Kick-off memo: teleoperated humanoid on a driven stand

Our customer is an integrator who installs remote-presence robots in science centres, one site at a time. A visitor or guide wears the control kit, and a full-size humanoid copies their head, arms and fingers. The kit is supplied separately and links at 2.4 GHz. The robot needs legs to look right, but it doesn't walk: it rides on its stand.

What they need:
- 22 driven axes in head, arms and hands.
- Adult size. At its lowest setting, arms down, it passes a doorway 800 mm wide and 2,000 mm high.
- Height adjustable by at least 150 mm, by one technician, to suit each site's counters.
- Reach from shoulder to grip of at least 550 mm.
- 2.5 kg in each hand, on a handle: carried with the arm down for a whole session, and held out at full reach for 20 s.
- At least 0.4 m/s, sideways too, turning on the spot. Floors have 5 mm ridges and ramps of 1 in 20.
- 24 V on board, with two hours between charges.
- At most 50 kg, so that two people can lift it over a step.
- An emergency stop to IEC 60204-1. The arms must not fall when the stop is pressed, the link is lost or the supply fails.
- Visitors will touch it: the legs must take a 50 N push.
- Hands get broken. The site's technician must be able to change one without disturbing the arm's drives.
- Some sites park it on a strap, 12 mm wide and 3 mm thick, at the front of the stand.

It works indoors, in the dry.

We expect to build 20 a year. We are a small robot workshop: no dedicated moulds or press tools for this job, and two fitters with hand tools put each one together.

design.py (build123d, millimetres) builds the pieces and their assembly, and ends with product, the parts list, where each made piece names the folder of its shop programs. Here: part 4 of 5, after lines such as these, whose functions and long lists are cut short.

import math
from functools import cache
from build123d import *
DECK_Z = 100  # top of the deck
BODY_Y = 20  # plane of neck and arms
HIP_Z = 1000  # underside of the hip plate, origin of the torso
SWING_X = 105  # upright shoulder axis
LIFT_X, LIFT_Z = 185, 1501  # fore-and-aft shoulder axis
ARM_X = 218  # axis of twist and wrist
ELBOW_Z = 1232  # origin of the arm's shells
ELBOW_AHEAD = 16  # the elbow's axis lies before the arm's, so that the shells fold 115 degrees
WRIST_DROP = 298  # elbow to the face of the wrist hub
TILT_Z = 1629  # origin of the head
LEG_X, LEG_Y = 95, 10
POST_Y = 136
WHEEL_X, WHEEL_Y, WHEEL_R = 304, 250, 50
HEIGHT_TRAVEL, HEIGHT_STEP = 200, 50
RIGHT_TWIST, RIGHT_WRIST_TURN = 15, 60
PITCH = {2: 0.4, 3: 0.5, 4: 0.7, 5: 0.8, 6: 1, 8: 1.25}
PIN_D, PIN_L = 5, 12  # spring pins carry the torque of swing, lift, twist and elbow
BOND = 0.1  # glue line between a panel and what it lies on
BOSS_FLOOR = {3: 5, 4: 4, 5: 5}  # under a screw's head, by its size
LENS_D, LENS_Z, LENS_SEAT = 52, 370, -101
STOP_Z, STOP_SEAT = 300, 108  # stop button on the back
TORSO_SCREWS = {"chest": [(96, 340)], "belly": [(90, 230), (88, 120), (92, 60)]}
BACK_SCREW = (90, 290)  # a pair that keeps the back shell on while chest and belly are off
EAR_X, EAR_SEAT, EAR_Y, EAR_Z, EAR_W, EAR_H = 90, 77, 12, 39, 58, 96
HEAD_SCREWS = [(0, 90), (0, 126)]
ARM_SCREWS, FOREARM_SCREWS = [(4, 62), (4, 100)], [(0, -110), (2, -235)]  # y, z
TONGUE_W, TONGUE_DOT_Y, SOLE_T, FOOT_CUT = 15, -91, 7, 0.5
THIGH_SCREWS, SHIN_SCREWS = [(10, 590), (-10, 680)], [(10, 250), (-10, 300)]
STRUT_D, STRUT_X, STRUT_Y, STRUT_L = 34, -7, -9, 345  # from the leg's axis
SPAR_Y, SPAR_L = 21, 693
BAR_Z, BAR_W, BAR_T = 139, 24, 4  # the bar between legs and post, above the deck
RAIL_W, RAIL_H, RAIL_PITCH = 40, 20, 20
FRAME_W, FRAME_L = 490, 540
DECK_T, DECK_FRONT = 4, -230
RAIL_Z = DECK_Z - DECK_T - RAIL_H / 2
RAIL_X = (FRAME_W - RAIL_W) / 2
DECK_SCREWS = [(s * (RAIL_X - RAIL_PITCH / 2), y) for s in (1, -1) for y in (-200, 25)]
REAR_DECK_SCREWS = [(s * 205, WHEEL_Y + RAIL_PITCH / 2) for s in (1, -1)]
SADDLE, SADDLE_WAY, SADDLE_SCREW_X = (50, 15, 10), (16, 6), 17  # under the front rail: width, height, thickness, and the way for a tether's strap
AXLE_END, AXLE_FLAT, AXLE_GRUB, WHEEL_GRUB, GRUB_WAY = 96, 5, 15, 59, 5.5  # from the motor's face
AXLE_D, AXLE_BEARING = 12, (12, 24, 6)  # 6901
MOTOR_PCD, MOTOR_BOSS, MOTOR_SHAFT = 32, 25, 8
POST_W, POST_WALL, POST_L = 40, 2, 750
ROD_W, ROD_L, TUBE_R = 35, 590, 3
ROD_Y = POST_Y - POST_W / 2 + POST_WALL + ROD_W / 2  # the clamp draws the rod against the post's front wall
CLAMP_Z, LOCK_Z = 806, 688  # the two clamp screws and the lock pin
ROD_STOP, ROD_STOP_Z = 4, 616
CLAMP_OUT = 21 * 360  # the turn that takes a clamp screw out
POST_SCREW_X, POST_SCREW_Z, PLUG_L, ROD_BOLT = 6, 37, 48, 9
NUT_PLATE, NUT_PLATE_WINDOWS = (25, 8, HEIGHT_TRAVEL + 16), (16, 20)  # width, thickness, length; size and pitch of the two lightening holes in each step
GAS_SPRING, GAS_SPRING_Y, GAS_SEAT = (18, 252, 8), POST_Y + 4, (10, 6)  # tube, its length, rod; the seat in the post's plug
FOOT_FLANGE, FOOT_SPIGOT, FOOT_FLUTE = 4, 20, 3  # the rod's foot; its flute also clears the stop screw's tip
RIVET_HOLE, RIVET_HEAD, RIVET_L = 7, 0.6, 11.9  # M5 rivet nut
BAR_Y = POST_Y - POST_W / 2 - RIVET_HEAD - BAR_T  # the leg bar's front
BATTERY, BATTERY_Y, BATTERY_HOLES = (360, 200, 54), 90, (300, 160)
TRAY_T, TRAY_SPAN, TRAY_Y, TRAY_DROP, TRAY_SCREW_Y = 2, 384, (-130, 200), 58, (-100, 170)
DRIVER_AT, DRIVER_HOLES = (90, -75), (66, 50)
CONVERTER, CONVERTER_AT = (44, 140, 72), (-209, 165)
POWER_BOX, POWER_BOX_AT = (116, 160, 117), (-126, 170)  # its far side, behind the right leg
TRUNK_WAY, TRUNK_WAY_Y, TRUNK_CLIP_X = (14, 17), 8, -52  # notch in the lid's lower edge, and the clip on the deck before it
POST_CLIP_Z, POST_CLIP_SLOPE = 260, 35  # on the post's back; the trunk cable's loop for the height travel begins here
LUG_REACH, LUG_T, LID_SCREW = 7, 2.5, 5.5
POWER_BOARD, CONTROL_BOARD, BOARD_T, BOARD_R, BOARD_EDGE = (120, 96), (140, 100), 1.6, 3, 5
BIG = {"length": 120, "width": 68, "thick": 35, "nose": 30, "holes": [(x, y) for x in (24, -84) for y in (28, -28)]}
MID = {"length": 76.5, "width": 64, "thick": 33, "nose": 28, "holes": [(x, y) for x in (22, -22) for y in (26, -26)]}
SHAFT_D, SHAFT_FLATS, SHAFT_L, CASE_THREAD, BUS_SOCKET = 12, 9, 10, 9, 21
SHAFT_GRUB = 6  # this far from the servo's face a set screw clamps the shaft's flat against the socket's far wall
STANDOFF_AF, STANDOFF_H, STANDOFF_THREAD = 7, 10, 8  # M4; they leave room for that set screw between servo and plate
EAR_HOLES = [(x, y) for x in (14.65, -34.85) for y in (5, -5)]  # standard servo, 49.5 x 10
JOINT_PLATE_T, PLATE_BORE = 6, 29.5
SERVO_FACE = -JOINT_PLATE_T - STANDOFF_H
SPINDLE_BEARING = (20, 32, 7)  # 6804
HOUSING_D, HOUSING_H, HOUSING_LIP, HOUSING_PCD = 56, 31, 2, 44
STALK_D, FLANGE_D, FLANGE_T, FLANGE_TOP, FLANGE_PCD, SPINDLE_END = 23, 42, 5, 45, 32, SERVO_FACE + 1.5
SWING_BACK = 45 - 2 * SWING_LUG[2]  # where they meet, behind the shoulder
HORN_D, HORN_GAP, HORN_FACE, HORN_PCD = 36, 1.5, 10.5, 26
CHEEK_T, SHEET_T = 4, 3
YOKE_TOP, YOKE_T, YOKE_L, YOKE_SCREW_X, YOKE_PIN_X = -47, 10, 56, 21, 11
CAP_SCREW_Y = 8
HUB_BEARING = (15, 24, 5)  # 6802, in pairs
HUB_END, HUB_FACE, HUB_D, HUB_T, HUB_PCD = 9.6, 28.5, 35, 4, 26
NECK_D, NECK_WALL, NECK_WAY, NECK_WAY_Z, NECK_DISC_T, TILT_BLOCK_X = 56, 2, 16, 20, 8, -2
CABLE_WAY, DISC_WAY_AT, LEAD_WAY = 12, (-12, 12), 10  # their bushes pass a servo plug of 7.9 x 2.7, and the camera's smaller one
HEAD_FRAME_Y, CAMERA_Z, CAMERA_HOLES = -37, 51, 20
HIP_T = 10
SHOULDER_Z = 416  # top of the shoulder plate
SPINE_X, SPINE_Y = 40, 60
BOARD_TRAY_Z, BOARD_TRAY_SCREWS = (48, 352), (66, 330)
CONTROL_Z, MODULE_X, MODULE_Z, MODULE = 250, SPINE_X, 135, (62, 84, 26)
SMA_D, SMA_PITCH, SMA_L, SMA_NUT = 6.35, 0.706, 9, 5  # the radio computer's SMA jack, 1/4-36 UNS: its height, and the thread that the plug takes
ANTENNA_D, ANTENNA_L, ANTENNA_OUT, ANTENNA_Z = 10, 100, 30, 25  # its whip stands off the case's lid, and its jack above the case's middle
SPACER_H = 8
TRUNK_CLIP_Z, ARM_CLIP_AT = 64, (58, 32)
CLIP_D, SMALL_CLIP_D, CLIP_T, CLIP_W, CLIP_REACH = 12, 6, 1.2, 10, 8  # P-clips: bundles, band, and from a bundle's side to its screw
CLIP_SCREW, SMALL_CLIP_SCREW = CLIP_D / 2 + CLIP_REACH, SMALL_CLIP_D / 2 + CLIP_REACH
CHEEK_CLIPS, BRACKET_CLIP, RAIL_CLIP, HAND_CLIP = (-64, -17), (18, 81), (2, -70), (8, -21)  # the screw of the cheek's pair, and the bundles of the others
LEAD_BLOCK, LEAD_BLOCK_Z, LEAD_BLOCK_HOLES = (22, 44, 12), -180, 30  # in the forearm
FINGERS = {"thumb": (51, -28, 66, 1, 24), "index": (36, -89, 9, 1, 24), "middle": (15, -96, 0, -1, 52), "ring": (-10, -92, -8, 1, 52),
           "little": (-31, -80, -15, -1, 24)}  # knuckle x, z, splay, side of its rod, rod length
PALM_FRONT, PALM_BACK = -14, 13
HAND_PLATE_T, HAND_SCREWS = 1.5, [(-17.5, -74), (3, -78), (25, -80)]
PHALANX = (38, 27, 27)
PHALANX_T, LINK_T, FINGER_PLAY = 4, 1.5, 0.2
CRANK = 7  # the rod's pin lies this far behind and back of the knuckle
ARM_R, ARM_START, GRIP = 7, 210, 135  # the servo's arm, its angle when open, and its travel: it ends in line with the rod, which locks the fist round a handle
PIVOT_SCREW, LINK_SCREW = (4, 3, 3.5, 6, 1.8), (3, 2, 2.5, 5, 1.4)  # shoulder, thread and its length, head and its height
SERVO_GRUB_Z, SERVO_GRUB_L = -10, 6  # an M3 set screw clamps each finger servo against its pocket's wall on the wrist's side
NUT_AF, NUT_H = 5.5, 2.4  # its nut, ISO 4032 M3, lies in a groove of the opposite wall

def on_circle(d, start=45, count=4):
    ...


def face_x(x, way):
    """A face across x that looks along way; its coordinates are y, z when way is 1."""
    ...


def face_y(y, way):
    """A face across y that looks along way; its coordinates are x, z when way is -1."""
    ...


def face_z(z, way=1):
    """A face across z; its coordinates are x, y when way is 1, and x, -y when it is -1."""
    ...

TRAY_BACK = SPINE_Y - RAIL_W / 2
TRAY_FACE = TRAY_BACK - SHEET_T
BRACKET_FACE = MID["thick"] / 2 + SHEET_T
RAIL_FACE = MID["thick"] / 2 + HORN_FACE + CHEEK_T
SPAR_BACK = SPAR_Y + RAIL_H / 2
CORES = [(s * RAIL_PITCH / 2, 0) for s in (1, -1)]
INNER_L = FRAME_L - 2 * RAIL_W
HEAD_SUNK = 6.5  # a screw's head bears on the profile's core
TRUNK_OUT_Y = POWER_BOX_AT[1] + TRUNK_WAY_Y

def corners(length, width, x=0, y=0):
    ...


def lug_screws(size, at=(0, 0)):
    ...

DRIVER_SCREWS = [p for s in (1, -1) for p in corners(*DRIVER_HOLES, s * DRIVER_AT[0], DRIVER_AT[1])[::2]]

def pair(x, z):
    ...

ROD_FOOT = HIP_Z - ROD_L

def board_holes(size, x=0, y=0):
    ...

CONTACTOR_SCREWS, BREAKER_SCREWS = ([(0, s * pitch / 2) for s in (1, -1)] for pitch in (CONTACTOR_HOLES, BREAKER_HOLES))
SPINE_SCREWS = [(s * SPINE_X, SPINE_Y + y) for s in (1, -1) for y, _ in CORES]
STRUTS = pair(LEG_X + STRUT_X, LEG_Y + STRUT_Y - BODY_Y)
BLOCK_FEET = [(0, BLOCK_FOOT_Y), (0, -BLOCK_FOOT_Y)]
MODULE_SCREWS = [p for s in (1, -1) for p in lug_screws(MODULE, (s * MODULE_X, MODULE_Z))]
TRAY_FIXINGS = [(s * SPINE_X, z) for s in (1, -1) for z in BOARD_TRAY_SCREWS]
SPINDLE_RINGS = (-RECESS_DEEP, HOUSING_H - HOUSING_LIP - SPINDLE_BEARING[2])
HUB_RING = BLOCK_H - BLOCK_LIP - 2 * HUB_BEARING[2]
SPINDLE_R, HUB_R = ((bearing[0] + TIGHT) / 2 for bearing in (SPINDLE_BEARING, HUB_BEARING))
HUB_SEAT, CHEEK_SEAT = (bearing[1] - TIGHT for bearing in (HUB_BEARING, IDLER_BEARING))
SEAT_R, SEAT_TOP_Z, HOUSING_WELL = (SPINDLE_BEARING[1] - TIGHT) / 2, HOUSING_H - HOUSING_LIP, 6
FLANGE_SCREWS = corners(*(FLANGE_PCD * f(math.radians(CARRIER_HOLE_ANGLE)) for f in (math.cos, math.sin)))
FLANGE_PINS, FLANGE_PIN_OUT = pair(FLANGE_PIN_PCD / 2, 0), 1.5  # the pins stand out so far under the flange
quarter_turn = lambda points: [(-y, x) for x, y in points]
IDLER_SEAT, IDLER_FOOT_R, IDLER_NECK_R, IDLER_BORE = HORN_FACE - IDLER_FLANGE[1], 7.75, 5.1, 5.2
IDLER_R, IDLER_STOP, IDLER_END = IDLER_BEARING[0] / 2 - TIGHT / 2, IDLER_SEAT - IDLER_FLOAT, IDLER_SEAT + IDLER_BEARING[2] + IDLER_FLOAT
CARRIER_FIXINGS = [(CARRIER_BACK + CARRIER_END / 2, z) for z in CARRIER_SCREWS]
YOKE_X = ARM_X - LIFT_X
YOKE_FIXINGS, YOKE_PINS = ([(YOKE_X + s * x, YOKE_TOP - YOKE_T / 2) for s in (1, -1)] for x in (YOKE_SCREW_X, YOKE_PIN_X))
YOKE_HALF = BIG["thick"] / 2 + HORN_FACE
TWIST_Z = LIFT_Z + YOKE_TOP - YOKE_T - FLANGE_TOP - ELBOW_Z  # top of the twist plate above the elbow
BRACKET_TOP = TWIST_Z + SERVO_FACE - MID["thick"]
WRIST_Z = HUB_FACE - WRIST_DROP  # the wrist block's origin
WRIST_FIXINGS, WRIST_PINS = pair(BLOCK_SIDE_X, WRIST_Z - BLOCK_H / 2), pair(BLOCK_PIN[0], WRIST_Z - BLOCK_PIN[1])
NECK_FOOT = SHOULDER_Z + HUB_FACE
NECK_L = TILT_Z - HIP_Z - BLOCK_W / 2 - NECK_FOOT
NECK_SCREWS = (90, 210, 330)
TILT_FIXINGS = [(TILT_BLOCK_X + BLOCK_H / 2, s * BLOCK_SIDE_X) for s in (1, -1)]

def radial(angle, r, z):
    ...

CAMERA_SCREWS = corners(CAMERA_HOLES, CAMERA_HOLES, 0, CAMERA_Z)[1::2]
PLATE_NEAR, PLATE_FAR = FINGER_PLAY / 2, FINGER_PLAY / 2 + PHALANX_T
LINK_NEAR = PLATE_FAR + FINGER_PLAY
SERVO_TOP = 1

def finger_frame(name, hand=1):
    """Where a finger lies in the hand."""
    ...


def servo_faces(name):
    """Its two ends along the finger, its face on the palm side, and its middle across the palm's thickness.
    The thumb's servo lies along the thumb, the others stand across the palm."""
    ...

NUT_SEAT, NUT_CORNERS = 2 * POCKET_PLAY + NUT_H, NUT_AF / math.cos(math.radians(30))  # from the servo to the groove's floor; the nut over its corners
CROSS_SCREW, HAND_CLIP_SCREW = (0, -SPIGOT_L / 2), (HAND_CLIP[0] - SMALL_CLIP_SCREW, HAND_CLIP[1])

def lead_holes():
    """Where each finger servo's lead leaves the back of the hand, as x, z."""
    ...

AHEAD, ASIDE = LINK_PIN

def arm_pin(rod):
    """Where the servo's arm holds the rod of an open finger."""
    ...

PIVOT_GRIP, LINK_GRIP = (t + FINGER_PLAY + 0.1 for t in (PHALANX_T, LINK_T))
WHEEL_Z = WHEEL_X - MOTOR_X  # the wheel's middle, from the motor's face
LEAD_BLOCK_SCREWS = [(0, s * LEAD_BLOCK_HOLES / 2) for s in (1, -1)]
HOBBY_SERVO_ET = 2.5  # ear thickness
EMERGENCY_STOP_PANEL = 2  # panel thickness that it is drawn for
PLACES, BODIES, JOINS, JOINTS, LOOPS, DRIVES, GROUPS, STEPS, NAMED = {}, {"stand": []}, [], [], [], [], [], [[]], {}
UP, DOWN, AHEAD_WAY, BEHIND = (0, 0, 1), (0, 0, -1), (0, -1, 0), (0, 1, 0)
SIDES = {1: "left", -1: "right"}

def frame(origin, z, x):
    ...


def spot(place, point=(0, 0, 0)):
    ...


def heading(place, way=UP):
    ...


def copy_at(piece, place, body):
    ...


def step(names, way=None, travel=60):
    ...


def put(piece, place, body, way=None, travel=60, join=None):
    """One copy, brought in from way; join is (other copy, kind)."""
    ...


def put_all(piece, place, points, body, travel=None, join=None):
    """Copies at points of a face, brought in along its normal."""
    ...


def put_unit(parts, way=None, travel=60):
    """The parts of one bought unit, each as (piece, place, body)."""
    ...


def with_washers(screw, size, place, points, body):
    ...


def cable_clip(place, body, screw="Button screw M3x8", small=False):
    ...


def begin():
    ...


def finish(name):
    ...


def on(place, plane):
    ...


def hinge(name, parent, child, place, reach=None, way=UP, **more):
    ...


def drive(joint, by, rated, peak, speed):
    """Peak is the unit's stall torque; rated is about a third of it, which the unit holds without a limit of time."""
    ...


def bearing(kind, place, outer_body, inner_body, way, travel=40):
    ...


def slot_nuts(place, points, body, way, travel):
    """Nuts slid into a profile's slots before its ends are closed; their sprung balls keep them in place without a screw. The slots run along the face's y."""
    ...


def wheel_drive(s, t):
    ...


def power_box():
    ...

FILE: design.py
def stand():
    lengthwise = lambda x: frame((x, INNER_L / 2, RAIL_Z), AHEAD_WAY, (1, 0, 0))
    rail_top, rail_under = Pos(0, 0, RAIL_Z + RAIL_H / 2), on(Pos(), face_z(RAIL_Z - RAIL_H / 2, -1))
    tray_screws = [(s * DECK_SCREWS[0][0], -y) for s in (1, -1) for y in TRAY_SCREW_Y]
    end_rail = lambda t: frame((-t * FRAME_W / 2, t * WHEEL_Y, RAIL_Z), (t, 0, 0), (0, t, 0))
    put("End rail", end_rail(1), "stand")
    for piece, x in (("Side rail", RAIL_X), ("Centre rail", 0), ("Side rail", -RAIL_X)):
        put(piece, lengthwise(x), "stand", AHEAD_WAY)
    end_screws = [(at + x, RAIL_Z) for at in (-RAIL_X, 0, RAIL_X) for x, _ in CORES]
    put_all("Cap screw M6x45", face_y(FRAME_L / 2 - HEAD_SUNK, 1), end_screws, "stand")
    slot_nuts(rail_top, sorted(DECK_SCREWS, key=lambda p: -p[1]), "stand", AHEAD_WAY, INNER_L + 20)
    slot_nuts(rail_under, sorted(tray_screws, key=lambda p: p[1]), "stand", AHEAD_WAY, INNER_L + 20)
    for x, y in REAR_DECK_SCREWS:
        put("Slot nut", rail_top * Pos(x, y) * Rot(0, 0, 180 * (x > 0)), "stand", (math.copysign(1, x), 0, 0))
    put("End rail", end_rail(-1), "stand", AHEAD_WAY)
    put_all("Cap screw M6x45", face_y(HEAD_SUNK - FRAME_L / 2, -1), end_screws, "stand")
    saddle, saddle_screws = rail_under * Pos(0, WHEEL_Y + RAIL_PITCH / 2), pair(SADDLE_SCREW_X, 0)
    for x, y in saddle_screws:
        put("Slot nut", saddle * Pos(x, y) * Rot(0, 0, 180 * (x < 0)), "stand", (math.copysign(1, x), 0, 0), FRAME_W / 2)
    put("Tether saddle", saddle * Rot(-90, 0, 0) * Pos(0, 0, -SADDLE[2] / 2), "stand", DOWN, 20)
    put_all("Button screw M5x20", saddle * Pos(0, 0, SADDLE[1]), saddle_screws, "stand")
    for t in (-1, 1):
        for s in (1, -1):
            step(wheel_drive(s, t), (s, 0, 0), 200)
            put_all("Cap screw M5x20", rail_top * Pos(s * RAIL_X, t * WHEEL_Y, -HEAD_SUNK), [(0, x) for x, _ in CORES], "stand")
    deck = Pos(0, 0, DECK_Z)
    put("Deck", Pos(0, 0, DECK_Z - DECK_T), "stand", UP)
    with_washers("Button screw M5x10", 5, deck, DECK_SCREWS + REAR_DECK_SCREWS, "stand")
    NAMED["plug"] = put("Post plug", deck * Pos(0, POST_Y), "stand", UP)
    put_all("Cap screw M6x30", rail_under * Pos(0, -POST_Y, -HEAD_SUNK), corners(RAIL_PITCH, RAIL_PITCH), "stand")
    post = deck * Pos(0, POST_Y)
    tube = put("Post", post, "stand", UP, PLUG_L + 20, (NAMED["plug"], "glue"))
    put_all("Rivet nut", on(post, face_y(-POST_W / 2, -1)), [(0, BAR_Z)], "stand", join=(tube, "crimp"))
    for way in (1, -1):
        put_all("Button screw M5x10", on(post, face_y(way * POST_W / 2, way)), pair(POST_SCREW_X, POST_SCREW_Z), "stand")
    cable_clip(on(Pos(0, POST_Y, POST_CLIP_Z), face_y(POST_W / 2, 1)) * Rot(0, 0, -90 - POST_CLIP_SLOPE), "stand")
    at = Pos(*CONVERTER_AT, DECK_Z)
    put_unit([("Converter", at, "stand"), ("Converter lid", at * Pos(0, 0, CONVERTER[2]), "stand"),
              ("Converter terminals", at * Pos(0, -CONVERTER[1] / 2 - 3, CONVERTER[2] - 20), "stand")], UP, 90)
    put_all("Button screw M3x6", at * Pos(0, 0, LUG_T), lug_screws(CONVERTER), "stand")
    step(power_box(), UP, 140)
    put_all("Button screw M3x6", Pos(*POWER_BOX_AT, DECK_Z + LUG_T), lug_screws(POWER_BOX), "stand")
    cable_clip(deck * Pos(TRUNK_CLIP_X, TRUNK_OUT_Y) * Rot(0, 0, 90), "stand")
    for s in (1, -1):
        step(leg(s), UP, 30)
        put_all("Button screw M6x25", on(Pos(s * LEG_X, LEG_Y + SPAR_Y), face_z(DECK_Z - DECK_T, -1)), CORES, "stand")
    bar = on(Pos(0, 0, DECK_Z + BAR_Z), face_y(BAR_Y, 1))
    put("Leg bar", bar, "stand", (1, 0, 0), 330)
    with_washers("Cap screw M5x80", 5, bar * Pos(0, 0, BAR_T), [(s * LEG_X + x, 0) for s in (1, -1) for x, _ in CORES], "stand")
    put_all("Button screw M5x16", bar * Rot(180, 0, 0), [(0, 0)], "stand")
    floor = Pos(0, 0, RAIL_Z - RAIL_H / 2 - TRAY_DROP)
    begin()
    tray = put("Battery tray", floor, "stand")
    put_all("Clinch nut M3", floor * Rot(180, 0, 0), [(x, -y) for x, y in DRIVER_SCREWS], "stand", join=(tray, "press"))
    put("Battery", floor * Pos(0, BATTERY_Y, TRAY_T), "stand", UP, 70)
    put_all("Button screw M5x8", floor * Pos(0, BATTERY_Y) * Rot(180, 0, 0), corners(*BATTERY_HOLES), "stand")
    for s in (1, -1):
        put("Wheel driver", floor * Pos(s * DRIVER_AT[0], DRIVER_AT[1], TRAY_T), "stand", UP, 70)
    put_all("Button screw M3x8", floor * Pos(0, 0, TRAY_T + 3), DRIVER_SCREWS, "stand")
    step(finish("battery tray"), DOWN, 90)
    with_washers("Button screw M5x8", 5, rail_under * Pos(0, 0, TRAY_T), tray_screws, "stand")


def leg(s):
    side, at = SIDES[s].capitalize(), Pos(s * LEG_X, LEG_Y, DECK_Z)
    begin()
    put("Leg spar", at * Pos(0, SPAR_Y, SOLE_T), "stand")
    back = on(at, face_y(SPAR_BACK, 1))
    fixings = [(x, BAR_Z) for x, _ in CORES] + [(-x, z) for x, z in SHIN_SCREWS + THIGH_SCREWS]
    slot_nuts(back, fixings, "stand", UP, SPAR_L)
    knee = put("Knee", at, "stand", UP, 420)
    ankle = put("Ankle", at, "stand", DOWN, 260)
    begin()
    sole = put("Sole", at, "stand")
    put("Foot", at * Pos(0, 0, SOLE_T - FOOT_CUT), "stand", UP, 20, (sole, "glue"))
    step(finish(f"{SIDES[s]} foot"), DOWN, 140)
    backs = []
    for piece, points in (("Shin back", SHIN_SCREWS), ("Thigh back", THIGH_SCREWS)):
        backs.append(put(piece, at, "stand", BEHIND, 80, (knee, "glue")))
        put_all("Button screw M5x10", back * Pos(0, 0, BOSS_FLOOR[5]), [(-x, z) for x, z in points], "stand", 50)
    top = put(f"{side} thigh top", at, "stand", AHEAD_WAY, 140, (backs[1], "glue"))
    guard = put("Knee guard", at, "stand", AHEAD_WAY, 20, (knee, "glue"))
    put("Knee cap", at, "stand", AHEAD_WAY, 20, (guard, "glue"))
    JOINS.append([put("Shin front", at, "stand", AHEAD_WAY, 90, (backs[0], "glue")), ankle, "glue"])
    JOINS.append([put(f"{side} thigh front", at, "stand", AHEAD_WAY, 90, (backs[1], "glue")), top, "glue"])
    return finish(f"{SIDES[s]} leg")


def clamp_shaft(face, length, body):
    """The set screw on the flat of a servo's shaft, whose output face is at face."""
    put_all(f"Set screw M5x{length}", on(face, face_y(-SHAFT_FLATS / 2 - length, -1)), [(0, SHAFT_GRUB)], body)


def spindle_joint(name, at, size, case_body, spindle_body, servo_turn=0, carried=None, lug_turn=0):
    """Housing, bearings, spindle and servo on a plate whose top is at; carried is screwed and pinned to the spindle first, as (piece, place).
    The spindle is pressed in against a sleeve under the lower inner ring. The servo is clamped to it first, and is screwed fast where that has centred it."""
    begin()
    housing = put("Spindle housing", at * Rot(0, 0, lug_turn), case_body)
    rings = [bearing("Spindle bearing", at * Pos(0, 0, SPINDLE_RINGS[1]), case_body, spindle_body, DOWN)]
    for piece, body in (("Bearing spacer", case_body), ("Inner spacer", spindle_body)):
        put(piece, at * Pos(0, 0, SPINDLE_RINGS[0] + SPINDLE_BEARING[2]), body, heading(at, DOWN), 40)
    rings.append(bearing("Spindle bearing", at * Pos(0, 0, SPINDLE_RINGS[0]), case_body, spindle_body, DOWN))
    step(finish(f"{name} housing"), UP, 40)
    put_all("Cap screw M4x30", at * Pos(0, 0, HOUSING_H - HOUSING_WELL), on_circle(HOUSING_PCD, 0), case_body)
    turning = at * Rot(0, 0, servo_turn)
    if carried:
        under = on(turning, face_z(FLANGE_TOP - FLANGE_T, -1))
        begin()
        spindle = put("Spindle", turning, spindle_body)
        NAMED[f"{name} stop"] = [housing, put(*carried, spindle_body, UP, 20)]
        put_all("Spring pin", under * Pos(0, 0, FLANGE_PIN_OUT), FLANGE_PINS, spindle_body, join=(spindle, "press"))
        put_all("Button screw M4x10", under, FLANGE_SCREWS, spindle_body)
        step(finish(f"{name} spindle"), UP, 60)
    else:
        spindle = put("Spindle", turning, spindle_body, UP, 60)
    JOINS.extend(join for outer, inner in rings for join in ([outer, housing, "press"], [inner, spindle, "press"]))
    put("Spindle circlip", turning * Pos(0, 0, SPINDLE_RINGS[0]), spindle_body, DOWN, 20)
    kind, face = "Shoulder servo" if size is BIG else "Arm servo", Pos(0, 0, SERVO_FACE)
    begin()
    servo = put_unit([(kind, at * face, case_body), (f"{kind} shaft", turning * face, spindle_body)])
    put_all("Standoff", at * face, size["holes"], case_body)
    step(finish(f"{name} servo"), DOWN, 20)
    clamp_shaft(turning * face, 6, spindle_body)
    put_all("Button screw M4x12", at, size["holes"], case_body)
    return servo


def horn_side(at, body, cheek, place):
    """Horn and first cheek on a servo whose output face is at."""
    horn = put("Horn", at, body, heading(at), 20)
    clamp_shaft(at, 12, body)
    put_all("Button screw M5x12", at * Pos(0, 0, HORN_FACE + CHEEK_T), [(0, 0)], body)
    put(cheek, place, body, heading(at), 20)
    put_all("Button screw M4x12", at * Pos(0, 0, HORN_FACE + CHEEK_T), on_circle(HORN_PCD), body)
    put_all("Spring pin", at * Pos(0, 0, HORN_FACE + CHEEK_T), [(HORN_PCD / 2, 0)], body, join=(horn, "press"))


def idler_side(at, size, case_body, body, cheek, place):
    """Idler and second cheek, which closes the fork after the first has been pinned and screwed to what they carry."""
    rear = at * Pos(0, 0, -size["thick"]) * Rot(180, 0, 0)
    put("Idler pin", rear, case_body, heading(rear), 20)
    begin()
    plate = put(cheek, place, body)
    outer, _ = bearing("Idler bearing", rear * Pos(0, 0, IDLER_SEAT), body, case_body, DOWN, 15)
    JOINS.append([outer, plate, "press"])
    step(finish(f"{body} idler"), heading(rear), 20)
    put_all("Button screw M5x20", rear * Pos(0, 0, IDLER_END), [(0, 0)], case_body)


def block_joint(name, at, hub_at, case_body, body):
    """Block, bearings, hub and standard servo."""
    begin()
    NAMED[name] = block = put("Servo block", at, case_body)
    rings = [bearing("Hub bearing", at * Pos(0, 0, z), case_body, body, DOWN, 30) for z in (HUB_RING + HUB_BEARING[2], HUB_RING)]
    hub = put("Hub", hub_at, body, heading(at), 30)
    JOINS.extend(join for outer, inner in rings for join in ([outer, block, "press"], [inner, hub, "press"]))
    put("Hub circlip", hub_at * Pos(0, 0, HUB_RING), body, heading(at, DOWN), 25)
    ears = Pos(0, 0, -HOBBY_SERVO_ET)
    servo = put_unit([("Small servo", at * ears, case_body), ("Small servo spline", hub_at * ears, body)], heading(at, DOWN), 25)
    put_all("Button screw M4x8", on(at, face_z(-HOBBY_SERVO_ET, -1)), EAR_HOLES, case_body)
    drive(name, servo, 1.1, 3.2, 180 if "wrist" in name else 120)
    return finish(f"{name} drive")


def finger(name, s, wrist, palm):
    plane, side = finger_frame(name, s)
    at, rod = wrist * Location(plane), FINGERS[name][4]
    hand, tag = f"{SIDES[s]} hand", f"{SIDES[s]} {name}"
    first, second = PHALANX[0], PHALANX[0] + PHALANX[1]
    layer = lambda x, y, near, t: at * Pos(x, y, min(side * near, side * (near + math.copysign(t, near))))
    facing = lambda x, y, z, way: at * Pos(x, y, side * z) * Rot(0, 180 * (side * way < 0), 0)
    toward = lambda way: heading(at, (0, 0, side * way))

    def screw(kind, x, y, z, way, body):
        put_all(f"{kind} screw", facing(x, y, z, way), [(0, 0)], body, 10)

    begin()
    knuckle = put("Knuckle", layer(0, 0, -PLATE_NEAR, PHALANX_T), hand)
    put("First phalanx", layer(0, 0, PLATE_NEAR, PHALANX_T), f"{tag} first", toward(1), 10)
    screw("Pivot", 0, 0, -PLATE_NEAR, 1, hand)
    put("Second phalanx", layer(first, 0, -PLATE_NEAR, PHALANX_T), f"{tag} second", toward(-1), 10)
    screw("Pivot", first, 0, PLATE_NEAR, -1, f"{tag} first")
    put("Fingertip", layer(second, 0, PLATE_NEAR, PHALANX_T), f"{tag} tip", toward(1), 10)
    screw("Pivot", second, 0, PLATE_NEAR, -1, f"{tag} tip")
    put("Long link", layer(AHEAD, -ASIDE, -LINK_NEAR, LINK_T), f"{tag} long link", toward(-1), 10)
    screw("Link", AHEAD, -ASIDE, -PLATE_FAR, -1, hand)
    screw("Link", first + AHEAD, ASIDE, -PLATE_FAR, -1, f"{tag} second")
    put("Short link", layer(first + AHEAD, -ASIDE, LINK_NEAR, LINK_T), f"{tag} short link", toward(1), 10)
    screw("Link", first + AHEAD, -ASIDE, PLATE_FAR, 1, f"{tag} first")
    screw("Link", second + AHEAD, ASIDE, PLATE_FAR, 1, f"{tag} tip")
    pin = arm_pin(rod)
    put("Long rod" if rod > 30 else "Short rod", layer(*pin, LINK_NEAR, LINK_T), f"{tag} rod", toward(1), 10)
    screw("Link", -CRANK, -CRANK, PLATE_FAR, 1, f"{tag} first")
    case = facing(-rod, 0, 0, 1)
    servo = put_unit([("Finger servo", case * Rot(0, 0, 90 * side * (name == "thumb")), hand), ("Finger servo arm", case * Rot(0, 0, 270 + (ARM_START - 270) * side), f"{tag} arm")],
                     toward(-1), 12)
    screw("Link", *pin, PLATE_FAR, 1, f"{tag} arm")
    step(finish(tag), heading(at, AHEAD_WAY), 40)
    JOINS.append([knuckle, palm, "glue"])
    _, far, _, middle = servo_faces(name)
    clamp = on(at, face_x(far, 1)) * Pos(middle, side * SERVO_GRUB_Z)
    put("Hex nut M3", clamp * Pos(0, 0, NUT_SEAT - NUT_H), hand, heading(at, AHEAD_WAY), 30)
    put_all(f"Set screw M3x{SERVO_GRUB_L}", clamp * Pos(0, 0, SERVO_GRUB_L), [(0, 0)], hand, rod)
    hinge(tag, hand, f"{tag} arm", at * Pos(-rod, 0), [0, GRIP])
    drive(tag, servo, 0.15, 0.4, 180)
    for joint, parent, child, point in (("rod", f"{tag} arm", "rod", pin), ("knuckle", hand, "first", (0, 0)), ("middle joint", f"{tag} first", "second", (first, 0)),
                                        ("end joint", f"{tag} second", "tip", (second, 0)), ("long link", hand, "long link", (AHEAD, -ASIDE)),
                                        ("short link", f"{tag} first", "short link", (first + AHEAD, -ASIDE))):
        hinge(f"{tag} {joint}", parent, f"{tag} {child}", at * Pos(*point))
    for a, b, point in (("rod", "first", (-CRANK, -CRANK)), ("long link", "second", (first + AHEAD, ASIDE)), ("short link", "tip", (second + AHEAD, ASIDE))):
        LOOPS.append({"between": [f"{tag} {a}", f"{tag} {b}"], "at": spot(at, point), "axis": heading(at)})


def hand(s, wrist):
    body = f"{SIDES[s]} hand"
    begin()
    palm = put(f"{SIDES[s].capitalize()} palm", wrist, body)
    for name in sorted(FINGERS, key=lambda name: -FINGERS[name][4]):  # the set screws of the upper servos are reached through the lower pockets
        finger(name, s, wrist, palm)
    turned_over = Pos(0, 2 * PALM_BACK + HAND_PLATE_T) * Rot(0, 0, 180)
    plate, back = put("Hand plate", wrist if s > 0 else wrist * turned_over, body, heading(wrist, BEHIND), 20), on(wrist, face_y(PALM_BACK + HAND_PLATE_T, 1))
    put_all("Tapping screw 2.2x6.5", back, [(-s * x, z) for x, z in HAND_SCREWS], body)
    put_all("Lead bush", back, [(-s * x, z) for x, z in lead_holes()], body, join=(plate, "press"))
    cable_clip(back * Pos(-s * HAND_CLIP[0], HAND_CLIP[1]) * Rot(0, 0, 180 * (s < 0)), body, "Tapping screw 2.9x13", small=True)
    # the payload hangs by its handle in the locked fist; a smooth thing that is held by friction alone may weigh about 1 kg
    # it is carried at the side without a limit of time; held out it is a brief load, at two thirds of the servos' peak, and 0.7 kg may stay there
    NAMED.setdefault("tools", []).append({"on": palm, "at": spot(wrist, (s * 6, -22, -85)), "payload_kg": 2.5})
    step(finish(body), DOWN, 20)
    put_all("Button screw M4x25", back, [CROSS_SCREW], body)


def arm_frame(s):
    return Pos(s * ARM_X, BODY_Y, ELBOW_Z) * Rot(0, 0, RIGHT_TWIST * (s < 0))


def wrist_frame(s):
    return arm_frame(s) * Pos(0, 0, -WRIST_DROP) * Rot(0, 0, RIGHT_WRIST_TURN * (s < 0))


def arm(s):
    """From the yoke's base down."""
    side, at, wrist = SIDES[s], arm_frame(s), wrist_frame(s)
    yoke, upper, fore, twist, turn = f"{side} yoke", f"{side} upper arm", f"{side} forearm", RIGHT_TWIST * (s < 0), RIGHT_WRIST_TURN * (s < 0)
    outward, inward = heading(at, (s, 0, 0)), heading(at, (-s, 0, 0))
    begin()
    plate = at * Pos(0, 0, TWIST_Z) * Rot(0, 0, -90)
    put("Twist plate", plate * Pos(0, 0, -JOINT_PLATE_T), upper)
    base = Pos(s * ARM_X, BODY_Y, LIFT_Z + YOKE_TOP - YOKE_T) * Rot(0, 0, 180 * (s < 0))
    servo = spindle_joint(f"{side} twist", plate, MID, upper, yoke, -twist)
    NAMED[yoke] = put("Yoke base", base, yoke, UP, 20)
    put_all("Spring pin", base * Pos(0, 0, PIN_L - FLANGE_T), quarter_turn(FLANGE_PINS), yoke, join=(NAMED[yoke], "press"))
    put_all("Cap screw M4x16", base * Pos(0, 0, YOKE_T), FLANGE_SCREWS, yoke)
    hinge(f"{side} twist", yoke, upper, at, [-90 - twist, 90 - twist], (0, 0, -s))
    drive(f"{side} twist", servo, 5.9, 17.7, 90)
    begin()
    elbow = at * frame((s * MID["thick"] / 2, -ELBOW_AHEAD, 0), (s, 0, 0), AHEAD_WAY)
    servo = put_unit([("Arm servo", elbow, upper), ("Arm servo shaft", elbow, fore)])
    hinge(f"{side} elbow", upper, fore, elbow, [0, 115], (0, 0, -s))
    drive(f"{side} elbow", servo, 5.9, 17.7, 90)
    for way in (1, -1):
        put(f"{SIDES[way].capitalize()} elbow bracket", at, upper, heading(at, (way, 0, 0)), 20)
        put_all("Button screw M4x10", on(at * Pos(0, -ELBOW_AHEAD), face_x(way * BRACKET_FACE, way)), MID["holes"], upper)
    step(finish(f"{side} elbow servo"), DOWN, 20)
    for way in (1, -1):
        flange = on(at, face_z(BRACKET_TOP - SHEET_T, -1))
        screws = [copy_at("Cap screw M4x10", flange * Pos(y, x), upper) for x, y in MID["holes"] if way * y > 0]
        STEPS[-1].append({"put": screws, "path": [heading(at, (0, 0, -20)), heading(at, (80 * way, 0, 0))]})
    cable_clip(on(at, face_x(s * BRACKET_FACE, s)) * Pos(s * BRACKET_CLIP[0], BRACKET_CLIP[1]) * Rot(0, 0, 90 + 90 * s), upper)
    outer_rail, inner_rail = (on(at, face_x(way * (RAIL_FACE - CHEEK_T / 2) - CHEEK_T / 2, 1)) for way in (s, -s))
    horn_side(elbow, fore, "Forearm rail", outer_rail)
    rail_face = on(at, face_x(s * RAIL_FACE, s))
    put("Lead block", rail_face * Pos(0, LEAD_BLOCK_Z, -CHEEK_T), fore, inward, 40)
    put_all("Button screw M3x8", rail_face * Pos(0, LEAD_BLOCK_Z), LEAD_BLOCK_SCREWS, fore)
    cable_clip(rail_face * Pos(s * RAIL_CLIP[0], RAIL_CLIP[1]) * Rot(0, 0, 90 + 90 * s), fore, small=True)
    block = at * frame((0, 0, WRIST_Z), DOWN, AHEAD_WAY)
    step(block_joint(f"{side} wrist", block, wrist * frame((0, 0, HUB_FACE), DOWN, (-1, 0, 0)), fore, f"{side} hand"), inward, 30)
    hinge(f"{side} wrist", fore, f"{side} hand", at, [-90 - turn, 90 - turn], (0, 0, -s))
    put_all("Spring pin", rail_face, WRIST_PINS, fore, join=(NAMED[f"{side} wrist"], "press"))
    put_all("Button screw M4x12", rail_face, WRIST_FIXINGS, fore)
    idler_side(elbow, MID, upper, fore, "Forearm rail", inner_rail)
    put_all("Button screw M4x12", on(at, face_x(-s * RAIL_FACE, -s)), WRIST_FIXINGS, fore)
    hand(s, wrist)
    above, below = (upper, BRACKET_FACE, ARM_SCREWS, 3), (fore, RAIL_FACE, FOREARM_SCREWS, 4)
    for piece, way, (body, face, points, size) in (("biceps shell", -s, above), ("triceps shell", s, above), ("inner forearm shell", -s, below), ("outer forearm shell", s, below)):
        shell = put(f"{side.capitalize()} {piece}", at, body, outward if way == s else inward, 90)
        put_all(f"Button screw M{size}x8", on(at, face_x(way * (face + BOSS_FLOOR[size]), way)), [(way * y, z) for y, z in points], body, 40)
        if "inner" in piece:
            put(f"{side.capitalize()} forearm blade", at, fore, heading(at, AHEAD_WAY), 20, (shell, "glue"))
    return finish(f"{side} arm")


def lift_frame(s):
    """On the lift axis: x outward, y up."""
    return frame((s * LIFT_X, BODY_Y, LIFT_Z), (0, -s, 0), (s, 0, 0))


def shoulder(s):
    side, at, half = SIDES[s], lift_frame(s), BIG["thick"] / 2
    box, yoke = f"{side} shoulder box", f"{side} yoke"
    face = frame((s * LIFT_X, BODY_Y - half, LIFT_Z), AHEAD_WAY, (s, 0, 0))
    servo = put_unit([("Shoulder servo", face, box), ("Shoulder servo shaft", face, yoke)], UP, 90)
    hinge(f"{side} lift", box, yoke, at, [0, 100])
    drive(f"{side} lift", servo, 12.7, 38, 60)
    for way in (1, -1):
        put("Front cheek" if way == s else "Rear cheek", at * Pos(0, 0, way * (half + SHEET_T / 2) - SHEET_T / 2), box, heading(at, (0, 0, way)), 20)
        put_all("Button screw M4x10", on(at, face_z(way * (half + SHEET_T), way)), [(x, way * y) for x, y in BIG["holes"] + CARRIER_FIXINGS], box)
    clips = on(at, face_z(-s * (half + SHEET_T), -s)) * Pos(CHEEK_CLIPS[0], -s * CHEEK_CLIPS[1])
    put("Cable clip", clips * Pos(-CLIP_SCREW, 0), box, BEHIND, 20)
    cable_clip(clips * Pos(CLIP_SCREW, 0, 2 * CLIP_T) * Rot(0, 0, 180), box)  # one screw holds both, for the cables that come and those that go
    front, rear = (at * Pos(0, 0, way * (YOKE_HALF + CHEEK_T / 2) - CHEEK_T / 2) for way in (s, -s))
    on_cheek = lambda way, points: (on(at, face_z(way * (YOKE_HALF + CHEEK_T), way)), [(x, way * y) for x, y in points], yoke)
    horn_side(face, yoke, "Yoke cheek", front)
    STEPS[-1].append({"put": arm(s), "path": [[0, 5, 0], [0, 0, -30]]})
    put_all("Spring pin", *on_cheek(s, YOKE_PINS), join=(NAMED[yoke], "press"))
    put_all("Button screw M4x12", *on_cheek(s, YOKE_FIXINGS))
    idler_side(face, BIG, box, yoke, "Yoke cheek", rear)
    put_all("Button screw M4x12", *on_cheek(-s, YOKE_FIXINGS))
    centre = Pos(s * LIFT_X, BODY_Y, LIFT_Z)
    put(f"{side.capitalize()} shoulder cap", centre, yoke, (s, 0, 0), 130)
    put_all("Button screw M4x10", on(centre, face_x(s * (YOKE_X + YOKE_L / 2 + BOSS_FLOOR[4]), s)), pair(CAP_SCREW_Y, YOKE_TOP - YOKE_T / 2), yoke, 40)


TORSO_AT, HEAD_AT = Pos(0, BODY_Y, HIP_Z), Pos(0, BODY_Y, TILT_Z)


def board_tray():
    at = on(TORSO_AT, face_y(TRAY_FACE, -1))
    begin()
    put("Board tray", at * Pos(0, 0, -SHEET_T), "torso")
    put("Tray edge guard", at * Pos(0, BOARD_TRAY_SCREWS[1], -SHEET_T), "torso", AHEAD_WAY, 20)
    cable_clip(at * Pos(0, TRUNK_CLIP_Z), "torso")
    board = at * Pos(0, CONTROL_Z, SPACER_H)
    put_all("Board spacer", at * Pos(0, CONTROL_Z), board_holes(CONTROL_BOARD), "torso")
    put("Control board", board, "torso", AHEAD_WAY, 20)
    put_all("Cap screw M3x14", board * Pos(0, 0, BOARD_T), board_holes(CONTROL_BOARD), "torso")
    for piece, s in (("Radio computer", -1), ("Servo regulator", 1)):
        put(piece, at * Pos(s * MODULE_X, MODULE_Z), "torso", AHEAD_WAY, 40)
    put_all("Button screw M3x6", at * Pos(0, 0, LUG_T), MODULE_SCREWS, "torso")
    step(finish("board tray"), AHEAD_WAY, 80)
    put_all("Button screw M5x8", at, TRAY_FIXINGS, "torso")
    put("Antenna", at * Pos(-MODULE_X, MODULE_Z + ANTENNA_Z, MODULE[2]), "torso", AHEAD_WAY, 20)

def torso_frame():
    rod, clamp = Pos(0, ROD_Y, ROD_FOOT), on(Pos(0, 0, CLAMP_Z), face_y(POST_Y - POST_W / 2, -1))
    begin()
    NAMED["rod"] = put("Height rod", rod, "torso")
    put("Rod foot", rod, "torso", DOWN, 30, (NAMED["rod"], "glue"))
    _, piston = put_unit([("Gas spring tube", Pos(0, GAS_SPRING_Y, ROD_FOOT - FOOT_FLANGE), "torso"),
                          ("Gas spring rod", Pos(0, GAS_SPRING_Y, DECK_Z + PLUG_L - GAS_SEAT[1]), "stand")], DOWN, 20)  # it carries the upper body while the height is set
    JOINS.append([piston, NAMED["plug"], "rests"])
    put("Nut plate", rod * Pos(0, POST_WALL + (NUT_PLATE[1] - ROD_W) / 2), "torso", UP, ROD_L, (NAMED["rod"], "glue"))
    put("Rod plug", Pos(0, ROD_Y, HIP_Z) * Rot(0, 180, 0), "torso", UP, PLUG_L + 10, (NAMED["rod"], "glue"))
    for way in (1, -1):
        put_all("Button screw M5x10", on(rod, face_y(way * ROD_W / 2, way)), pair(POST_SCREW_X, ROD_L - POST_SCREW_Z), "torso")
    step(finish("height rod"), UP, POST_L)
    NAMED["pin"] = put("Lock pin", frame((-POST_W / 2, ROD_Y, LOCK_Z), (-1, 0, 0), AHEAD_WAY), "lock pin", (-1, 0, 0), 70)
    NAMED["stop"] = put("Button screw M4x6", on(Pos(0, POST_Y, ROD_STOP_Z), face_y(POST_W / 2, 1)), "stand", BEHIND, 10)
    for s, side in SIDES.items():  # they take up the rod's play, and are taken out to set the height
        screw, at = f"{side} clamp screw", Pos(s * POST_SCREW_X, 0) * clamp
        put("Button screw M5x16", at, screw, AHEAD_WAY, 20)
        JOINTS.append({"name": screw, "type": "screw", "on": "torso", "moves": screw, "at": spot(at), "axis": heading(at), "pitch": PITCH[5], "range": [0, CLAMP_OUT], "comes_out": True})
    top = TORSO_AT * Pos(0, 0, SHOULDER_Z)
    begin()
    put("Shoulder plate", top * Pos(0, 0, -JOINT_PLATE_T), "torso")
    put("Plate edge guard", top * Pos(0, SPINE_Y, -JOINT_PLATE_T), "torso", UP, 20)
    for x, y in pair(*ARM_CLIP_AT):
        cable_clip(top * Pos(x, y) * Rot(0, 0, -90), "torso")
    pan, disc = top * Rot(0, 0, -90), TORSO_AT * Pos(0, 0, NECK_FOOT)
    step(block_joint("head pan", pan, top, "torso", "neck"), UP, 50)
    put_all("Countersunk screw M4x12", on(pan, face_z(-JOINT_PLATE_T, -1)), BLOCK_FEET, "torso")
    put("Neck disc", disc, "neck", UP, 20)
    put_all("Button screw M3x12", disc * Pos(0, 0, NECK_DISC_T), on_circle(HUB_PCD, 0), "neck")
    hinge("head pan", "torso", "neck", top, [-80, 80])
    for s, side in SIDES.items():
        at, box = top * Pos(s * SWING_X, 0) * Rot(0, 0, 180 * (s < 0)), f"{side} shoulder box"
        servo = spindle_joint(f"{side} swing", at, BIG, "torso", box, carried=("Carrier block", lift_frame(s)), lug_turn=-90 * (s < 0))  # the housing's lug lies behind
        # nothing locks the swing: the controller lifts the arm first, to pass the body
        hinge(f"{side} swing", "torso", box, at, [-SWING_BACK, 110], (0, 0, -s), after={f"{side} lift": 90})
        drive(f"{side} swing", servo, 12.7, 38, 60)
    girdle = finish("shoulder girdle")
    begin()
    put("Hip plate", TORSO_AT, "torso")
    for s in (1, -1):
        put("Spine post", TORSO_AT * Pos(s * SPINE_X, SPINE_Y, HIP_T) * Rot(0, 0, 90), "torso", UP, 20)
    put_all("Cap screw M6x25", on(TORSO_AT, face_z(0, -1)), [(x, -y) for x, y in SPINE_SCREWS], "torso")
    slot_nuts(on(TORSO_AT, face_y(TRAY_BACK, -1)), sorted(TRAY_FIXINGS, key=lambda p: p[1]), "torso", UP, SHOULDER_Z)
    for x, y in STRUTS:
        put("Hip strut", TORSO_AT * Pos(x, y), "torso", DOWN, 20)
    put_all("Cap screw M8x30", TORSO_AT * Pos(0, 0, HIP_T), STRUTS, "torso")
    step(finish("spine"), UP, STRUT_L)
    put_all("Cap screw M6x25", Pos(0, ROD_Y, HIP_Z + HIP_T), corners(2 * ROD_BOLT, 2 * ROD_BOLT), "torso")
    step(girdle, UP, 60)
    put_all("Cap screw M6x20", top, SPINE_SCREWS, "torso")
    board_tray()


def neck_and_head():
    foot = TORSO_AT * Pos(0, 0, NECK_FOOT)
    radial_screws = lambda z: [put_all("Button screw M3x8", on(foot, radial(angle, NECK_D / 2, z)), [(0, 0)], "neck") for angle in NECK_SCREWS]
    put("Neck tube", foot, "neck", UP, 30)
    radial_screws(NECK_DISC_T / 2)
    put("Neck grommet", foot * Pos(0, 0, NECK_WAY_Z), "neck", BEHIND, 20)
    tilt = HEAD_AT * frame((TILT_BLOCK_X, 0, 0), (1, 0, 0), AHEAD_WAY)
    begin()
    disc = foot * Pos(0, 0, NECK_L - NECK_DISC_T)
    lid = put("Neck disc", disc, "neck")
    for z, way in ((NECK_DISC_T, 1), (0, -1)):
        put_all("Cable bush", on(disc * Pos(*DISC_WAY_AT), face_z(z, way)), [(0, 0)], "neck", join=(lid, "press"))
    step(block_joint("head tilt", tilt, tilt, "neck", "head"), UP, 20)
    put_all("Cap screw M4x16", disc * Rot(180, 0, 0), TILT_FIXINGS, "neck")
    bracket = put("Head frame", HEAD_AT, "head", (1, 0, 0), 60)
    with_washers("Button screw M3x8", 3, tilt * Pos(0, 0, HUB_FACE + SHEET_T), on_circle(HUB_PCD, 0), "head")
    put_all("Cable bush", on(HEAD_AT, face_y(HEAD_FRAME_Y, 1)), [(0, CAMERA_Z)], "head", join=(bracket, "press"))
    put("Camera", on(HEAD_AT, face_y(HEAD_FRAME_Y - SHEET_T, -1)) * Pos(0, CAMERA_Z), "head", AHEAD_WAY, 20)
    put_all("Button screw M3x8", on(HEAD_AT, face_y(HEAD_FRAME_Y, 1)), [(-x, z) for x, z in CAMERA_SCREWS], "head")
    step(finish("head mechanism"), UP, 30)
    radial_screws(NECK_L - NECK_DISC_T / 2)
    hinge("head tilt", "neck", "head", HEAD_AT, [-30, 30], (1, 0, 0))
    begin()
    face = put("Face shell", HEAD_AT, "head")
    put("Visor", HEAD_AT, "head", BEHIND, 100, (face, "glue"))
    put("Crest lens", HEAD_AT, "head", AHEAD_WAY, 20, (face, "glue"))
    put_all("Insert M4", on(HEAD_AT, face_y(HEAD_FRAME_Y - SHEET_T, 1)), HEAD_SCREWS, "head", join=(face, "glue"))
    step(finish("face"), AHEAD_WAY, 110)
    skull = put("Skull shell", HEAD_AT, "head", BEHIND, 140)
    put_all("Cap screw M4x12", on(HEAD_AT, face_y(HEAD_FRAME_Y + BOSS_FLOOR[4], 1)), HEAD_SCREWS, "head", 150)
    for s in (1, -1):
        put("Ear pod", HEAD_AT * frame((s * EAR_SEAT, EAR_Y, EAR_Z), (s, 0, 0), UP), "head", (s, 0, 0), 20, (skull, "glue"))


def torso_shells():
    """The back goes on first: the stop button's lead is then plugged into the open control board."""
    seats = lambda points: [p for x, z in points for p in pair(x, z)]
    inserts, wells = on(TORSO_AT, face_y(TRAY_FACE, 1)), on(TORSO_AT, face_y(TRAY_BACK + BOSS_FLOOR[4], 1))
    begin()
    put("Back shell", TORSO_AT, "torso")
    panel = on(TORSO_AT, face_y(STOP_SEAT, 1)) * Pos(0, STOP_Z)
    put_unit([("Stop button", panel, "torso"), ("Stop button head", panel, "torso")], BEHIND, 60)
    put("Stop button nut", panel * Pos(0, 0, EMERGENCY_STOP_PANEL - 3), "torso", AHEAD_WAY, 60)
    put("Stop button contacts", panel, "torso", AHEAD_WAY, 60)
    step(finish("back"), BEHIND, 150)
    put_all("Button screw M4x8", wells, pair(*BACK_SCREW), "torso", 90)
    begin()
    belly = put("Belly", TORSO_AT, "torso")
    put_all("Insert M4", inserts, seats(TORSO_SCREWS["belly"]), "torso", join=(belly, "glue"))
    for side in SIDES.values():
        put(f"{side.capitalize()} hip panel", TORSO_AT, "torso", AHEAD_WAY, 100, (belly, "glue"))
    step(finish("belly"), AHEAD_WAY, 150)
    put("Seat shell", TORSO_AT, "torso", BEHIND, 160)
    put_all("Cap screw M4x12", wells, seats(TORSO_SCREWS["belly"]), "torso", 90)
    begin()
    chest = put("Chest", TORSO_AT, "torso")
    put_all("Insert M4", inserts, seats(TORSO_SCREWS["chest"]), "torso", join=(chest, "glue"))
    put("Chest lens", on(TORSO_AT, face_y(LENS_SEAT - BOND / 2, -1)) * Pos(0, LENS_Z), "torso", AHEAD_WAY, 20, (chest, "glue"))
    step(finish("chest"), AHEAD_WAY, 150)
    put_all("Cap screw M4x12", wells, seats(TORSO_SCREWS["chest"]), "torso", 90)


def lay_out():
    # the cables go in before the shells of arms, head and torso, though the order has no step for them
    stand()
    torso_frame()
    for s in SIDES:
        shoulder(s)
    neck_and_head()
    torso_shells()
    JOINTS.append({"name": "lock pin", "type": "slide", "on": "stand", "moves": "lock pin", "at": [0, ROD_Y, LOCK_Z], "axis": [-1, 0, 0], "range": [0, 57], "comes_out": True})
    JOINTS.append({"name": "height", "type": "slide", "on": "stand", "moves": "torso", "at": [0, ROD_Y, LOCK_Z], "axis": [0, 0, 1], "range": [0, HEIGHT_TRAVEL],
                   "after": {"lock pin": 57, **{f"{side} clamp screw": CLAMP_OUT for side in SIDES.values()}}, "holds_by": [NAMED["pin"], NAMED["rod"]]})


def from_the_base(joints):
    ordered, reached = [], {"stand"}
    while len(ordered) < len(joints):
        ordered += [j for j in joints if j["on"] in reached and j["moves"] not in reached]
        reached |= {j["moves"] for j in ordered}
    return ordered


def copies(piece, shape):
    return [place * shape for place in PLACES[piece]]


# ---------------------------------------------------------------- what each piece is made of, or bought as

BLUE, GREY, SILVER, BLACK = "#3d85c6 paint", "#56574f paint", "#c9cbc6 paint", "black anodised"
PLATE, SHEET, PROFILE = "aluminium 6061-T6", "aluminium 5052-H32", "aluminium 6063-T6"
MADE = {  # material and finish: pieces
    ("resin", BLUE): ["Chest", "Left hip panel", "Right hip panel", "Ear pod", "Crest lens", "Left shoulder cap", "Right shoulder cap", "Left biceps shell", "Right biceps shell",
                      "Left inner forearm shell", "Right inner forearm shell", "Left thigh front", "Right thigh front", "Thigh back", "Knee guard", "Shin front", "Shin back", "Foot"],
    ("resin", GREY): ["Belly", "Back shell", "Seat shell", "Left triceps shell", "Right triceps shell", "Left outer forearm shell", "Right outer forearm shell",
                      "Left thigh top", "Right thigh top", "Knee", "Ankle", "Sole"],
    ("resin", SILVER): ["Face shell", "Skull shell", "Left forearm blade", "Right forearm blade", "Knee cap"],
    ("resin", "#16181a plastic"): ["Visor", "Chest lens"],  # clear resin, smoked and polished: the camera sees through the visor
    ("PA12", "black plastic"): ["Left palm", "Right palm", "Power box", "Power lid"],
    (PROFILE, "aluminium"): ["End rail", "Side rail", "Centre rail", "Leg spar", "Spine post", "Neck tube"],
    (PLATE, "aluminium"): ["Deck", "Axle block", "Post plug", "Rod plug", "Rod foot", "Nut plate", "Hip plate", "Bearing spacer", "Inner spacer", "Hub", "Servo block", "Neck disc", "Twist plate", "Forearm rail",
                           "Knuckle", "First phalanx", "Second phalanx", "Fingertip", "Long link", "Short link", "Long rod", "Short rod", "Tether saddle"],
    (PLATE, BLACK): ["Shoulder plate", "Spindle housing", "Carrier block", "Yoke base", "Yoke cheek", "Leg bar"],
    (SHEET, "aluminium"): ["Battery tray", "Board tray", "Head frame", "Hand plate"],
    (SHEET, BLACK): ["Front cheek", "Rear cheek", "Left elbow bracket", "Right elbow bracket"],
    ("stainless steel 304", "stainless steel"): ["Height rod"],
    ("mild steel S235", "black paint"): ["Post"],
    ("alloy steel 42CrMo4", "blackened steel"): ["Spindle", "Horn", "Axle"],  # from quenched and tempered bar
    ("stainless steel 303", "stainless steel"): ["Idler pin"],
    ("acetal (POM)", "#4a4b46 plastic"): ["Hip strut"],
    ("FR4", "green"): ["Power board", "Control board"],
}
STANDARDS = {"Cap screw": "ISO4762", "Button screw": "ISO7380", "Countersunk screw": "ISO10642", "Set screw": "ISO4026", "Tapping screw": "TAPPING",
             "Washer": "ISO7089", "Hex nut": "ISO4032", "Clinch nut": "CLINCH"}


def thread(d, start, end, male=False, pitch=None):
    return {"male": male, "d": d, "pitch": pitch or PITCH[d], "from": list(start), "to": list(end)}


def threads(d, points, z0, z1):
    return [thread(d, (*p, z0), (*p, z1)) for p in points]


def unit(name, material, finish, grams, tapped_holes=None):
    return {"bought": name, "material": material, "finish": finish, "grams": grams, **({"threads": tapped_holes} if tapped_holes else {})}


def bought():
    parts = {"Insert M4": {"bought": "INSERT M4x8"}}
    for kind, name, size, grams in (("Shoulder servo", "brushless bus servo 24 V, 38 N m peak, RS-485, reports current and temperature, 120 x 68 x 35", BIG, 690),
                                    ("Arm servo", "brushless bus servo 12 V, 17.7 N m peak, RS-485, reports current and temperature, 76.5 x 64 x 33", MID, 452)):
        back = -size["thick"]
        parts[kind] = unit(name, "aluminium", "black anodised", grams - 15, threads(4, size["holes"], 0, -CASE_THREAD)
                           + threads(4, size["holes"], back, back + CASE_THREAD) + threads(5, [(0, 0)], back, back + CASE_THREAD))
        parts[f"{kind} shaft"] = unit(name, "steel", "steel", 15, threads(5, [(0, 0)], SHAFT_L, SHAFT_L - CASE_THREAD))
    for kind, name in (("Axle bearing", "BEARING 6901"), ("Spindle bearing", "BEARING 6804"), ("Hub bearing", "BEARING 6802")):
        parts[f"{kind} outer ring"], parts[f"{kind} inner ring"] = {"bought": name}, {"bought": name}
    start = "panel push button 12 mm, momentary, flush, 2 A"
    small, micro = "hobby servo standard 65 g, digital, 270 deg, 3.2 N m", "micro servo 7.4 V, 180 deg, metal gears, 0.4 N m, 23 x 12 x 21, with arm"
    motor, converter = "planetary gear motor 42 mm, 24 V, 110 rpm, 2.7 N m, encoder", "DC-DC converter 24 V to 12 V, 30 A"
    wheel, idler = "mecanum wheel 100 mm with hub, 25 kg", "flanged ball bearing F688, 8 x 16 x 5"
    strut = "gas spring 8/18, stroke 210, 150 N, M6 stud on the tube, plain rod end"
    stop, grub = "emergency stop button 22 mm, 40 mm head, twist release, 2 NC", WHEEL_GRUB - WHEEL_Z
    return parts | {
        "Stop button": unit(stop, "pa6", "black plastic", 14, [thread(22, (0, 0, -13), (0, 0, -0.5), True, 1.5)]), "Stop button head": unit(stop, "pa6", "red plastic", 14),
        "Stop button nut": unit(stop, "pa6", "grey plastic", 4, [thread(22, (0, 0, -8), (0, 0, -2), False, 1.5)]), "Stop button contacts": unit(stop, "pa6", "grey plastic", 28),
        "Small servo": unit(small, "pa6, glass-filled", "black plastic", 63.8), "Small servo spline": unit(small, "brass", "brass", 1.2),
        "Finger servo": unit(micro, "aluminium", "black anodised", 11),
        "Finger servo arm": unit(micro, "aluminium", "aluminium", 0.6, threads(2, [(ARM_R, 0)], PLATE_FAR, SERVO_TOP + 0.6)),
        "Wheel gearbox": unit(motor, "steel and zinc", "steel", 350, threads(4, on_circle(MOTOR_PCD), 0, -8)),
        "Wheel motor": unit(motor, "zinc steel", "grey zinc steel", 352), "Wheel motor shaft": unit(motor, "steel C45", "steel", 11.8),
        **{f"{side}-hand wheel": unit(wheel, "aluminium", "aluminium", 170, [thread(5, (0, -12, grub), (0, -AXLE_D / 2, grub))]) for side in ("Left", "Right")},
        "Roller": unit(wheel, "polyurethane", "#3c3d3a plastic", 22),
        "Idler bearing outer ring": unit(idler, "steel", "steel", 3), "Idler bearing inner ring": unit(idler, "steel", "steel", 1),
        "Spindle circlip": unit("shaft circlip DIN 471 20 x 1.2, groove 19 x 1.3", "spring steel", "blackened steel", 1.3) | {"flexible": True},
        "Hub circlip": unit("shaft circlip DIN 471 15 x 1, groove 14.3 x 1.1", "spring steel", "blackened steel", 0.7) | {"flexible": True},
        "Slot nut": unit("T-slot nut M5 for 20 mm profile, slot 6, slide-in, with sprung ball", "mild steel", "zinc steel", 3, threads(5, [(0, 0)], -0.6, -5.1)),
        "Standoff": unit("male-female hexagon standoff M4 x 10 + 8, 7 across flats, steel", "mild steel", "zinc steel", 3.3,
                         [thread(4, (0, 0, 0), (0, 0, -STANDOFF_THREAD), True), *threads(4, [(0, 0)], STANDOFF_H, STANDOFF_H - STANDOFF_THREAD)]),
        "Rivet nut": unit("blind rivet nut M5, reduced head, sheet 0.5-3, steel", "mild steel", "zinc steel", 1.6, threads(5, [(0, 0)], 5.5 - RIVET_L, -RIVET_L)),
        "Spring pin": unit("slotted spring pin ISO 8752 5 x 12, heavy duty, 17.54 kN", "spring steel", "blackened steel", 1.1),
        "Axle shim": unit("shim ring 18 x 25 x 0.3, steel, DIN 988", "steel", "steel", 0.6),
        "Gas spring tube": unit(strut, "mild steel S235", "black paint", 164, [thread(6, (0, 0, 0), (0, 0, 10), True)]), "Gas spring rod": unit(strut, "steel C45", "chrome", 96),
        "Start button": unit(start, "stainless steel 304", "stainless steel", 5, [thread(12, (0, 0, 0), (0, 0, -12), True, 0.75)]),
        "Start button cap": unit(start, "stainless steel 304", "stainless steel", 0.8),
        "Start button nut": unit(start, "nickel brass", "nickel", 1.1, [thread(12, (0, 0, -2), (0, 0, -5), False, 0.75)]),
        "Charge socket": unit("circular socket GX16, 2 pins, 7 A", "pa6", "black plastic", 10, [thread(16, (0, 0, 0), (0, 0, -12), True, 1)]),
        "Charge socket nut": unit("panel nut M16 x 1", "brass", "nickel", 3, [thread(16, (0, 0, 0), (0, 0, -3), False, 1)]),
        "Main switch": unit("DC circuit breaker and isolator 80 A, 80 V, one pole, slow, for a panel", "pa6", "black plastic", 110, threads(3, BREAKER_SCREWS, 0, -7)),
        "Contactor": unit("DC contactor 100 A, coil 24 V 5 W with varistor, one NC mirror contact", "pa6", "black plastic", 190, threads(4, CONTACTOR_SCREWS, 0, 8)),
        **{piece: unit(f"nylon P-clip {d} mm, 10 wide, M4, black", "pa6", "black plastic", grams) for piece, d, grams in (("Cable clip", CLIP_D, 1), ("Small cable clip", SMALL_CLIP_D, 0.6))},
        **{f"{kind} edge guard": unit(f"nylon edge guard strip for {t} mm plate, cut to length", "pa6", "black plastic", 1) | {"flexible": True}
           for kind, t in (("Tray", SHEET_T), ("Plate", JOINT_PLATE_T))},
        "Neck grommet": unit("soft rubber ring grommet, groove 16, bore 12, for a 2 mm tube wall", "rubber", "black rubber", 1),
        "Cable bush": unit("nylon cable bush for a 12 mm hole, 3 long", "pa6", "black plastic", 0.1),
        "Lead bush": unit("nylon cable bush for a 10 mm hole, 1.5 long", "pa6", "black plastic", 0.1),
        **{f"{kind} screw": unit(f"low-head shoulder screw {size[0]} x {grip:.1f}, M{size[1]}", "stainless steel 304", "stainless steel", grams, [thread(size[1], (0, 0, 0), (0, 0, -size[2]), True)])
           for kind, size, grip, grams in (("Pivot", PIVOT_SCREW, PIVOT_GRIP, 1), ("Link", LINK_SCREW, LINK_GRIP, 0.4))},
        "Board spacer": unit("aluminium round spacer M3 x 8, plain, outside 6", "aluminium", "aluminium", 0.4),
        "Lock pin": unit("stainless lock pin 8 mm with sprung ball and pull ring, 45 mm grip", "stainless steel 304", "stainless steel", 26),
        "Battery": unit("LiFePO4 battery pack 24 V 20 Ah, 60 A, 120 A for 10 s, with protection board and thermistor", "aluminium", "black paint", 6000, threads(5, corners(*BATTERY_HOLES), 0, 8)),
        "Wheel driver": unit("dual motor driver 24 V, 2 x 12 A, addressed serial line with in and through terminals, with encoder inputs", "aluminium", "black anodised", 70),
        "Converter": unit(converter, "aluminium", "black paint", 520), "Converter lid": unit(converter, "aluminium", "#c9b27c paint", 35),
        "Converter terminals": unit(converter, "pa6", "#2f3f9a plastic", 10),
        "Radio computer": unit("single-board computer with radio modem, cased, 5 V 3 A", "aluminium", "black anodised", 140,
                               [thread(SMA_D, (0, ANTENNA_Z, MODULE[2]), (0, ANTENNA_Z, MODULE[2] + SMA_L), True, SMA_PITCH)]),
        "Antenna": unit("dipole antenna 2.4 GHz, 2 dBi, right-angle SMA plug with swivel nut", "pa6", "black plastic", 10,
                        [thread(SMA_D, (0, 0, SMA_L - SMA_NUT), (0, 0, SMA_L), False, SMA_PITCH)]),
        "Servo regulator": unit("DC-DC converter 24 V to 7.4 V, 30 A", "aluminium", "aluminium", 190),
        "Lead block": unit("servo lead distributor, one 10-way and six 3-way keyed sockets, 10 A", "pa6", "black plastic", 10, threads(3, LEAD_BLOCK_SCREWS, 0, -6)),
        "Camera": unit("USB camera 1080p, cased, wide-angle lens, 5 V, with a 4-way socket of 1.25 mm pitch", "aluminium", "black anodised", 45, threads(3, corners(CAMERA_HOLES, CAMERA_HOLES), 0, 7)),
    }


def pieces():
    listed = {name: {"folder": name.lower().replace(" ", "_"), "material": material, "finish": finish} for (material, finish), names in MADE.items() for name in names} | bought()
    for name in PLACES:
        kind, _, size = name.rpartition(" ")
        if kind in STANDARDS:
            listed[name] = {"bought": f"{STANDARDS[kind]} {size}"}
    return listed
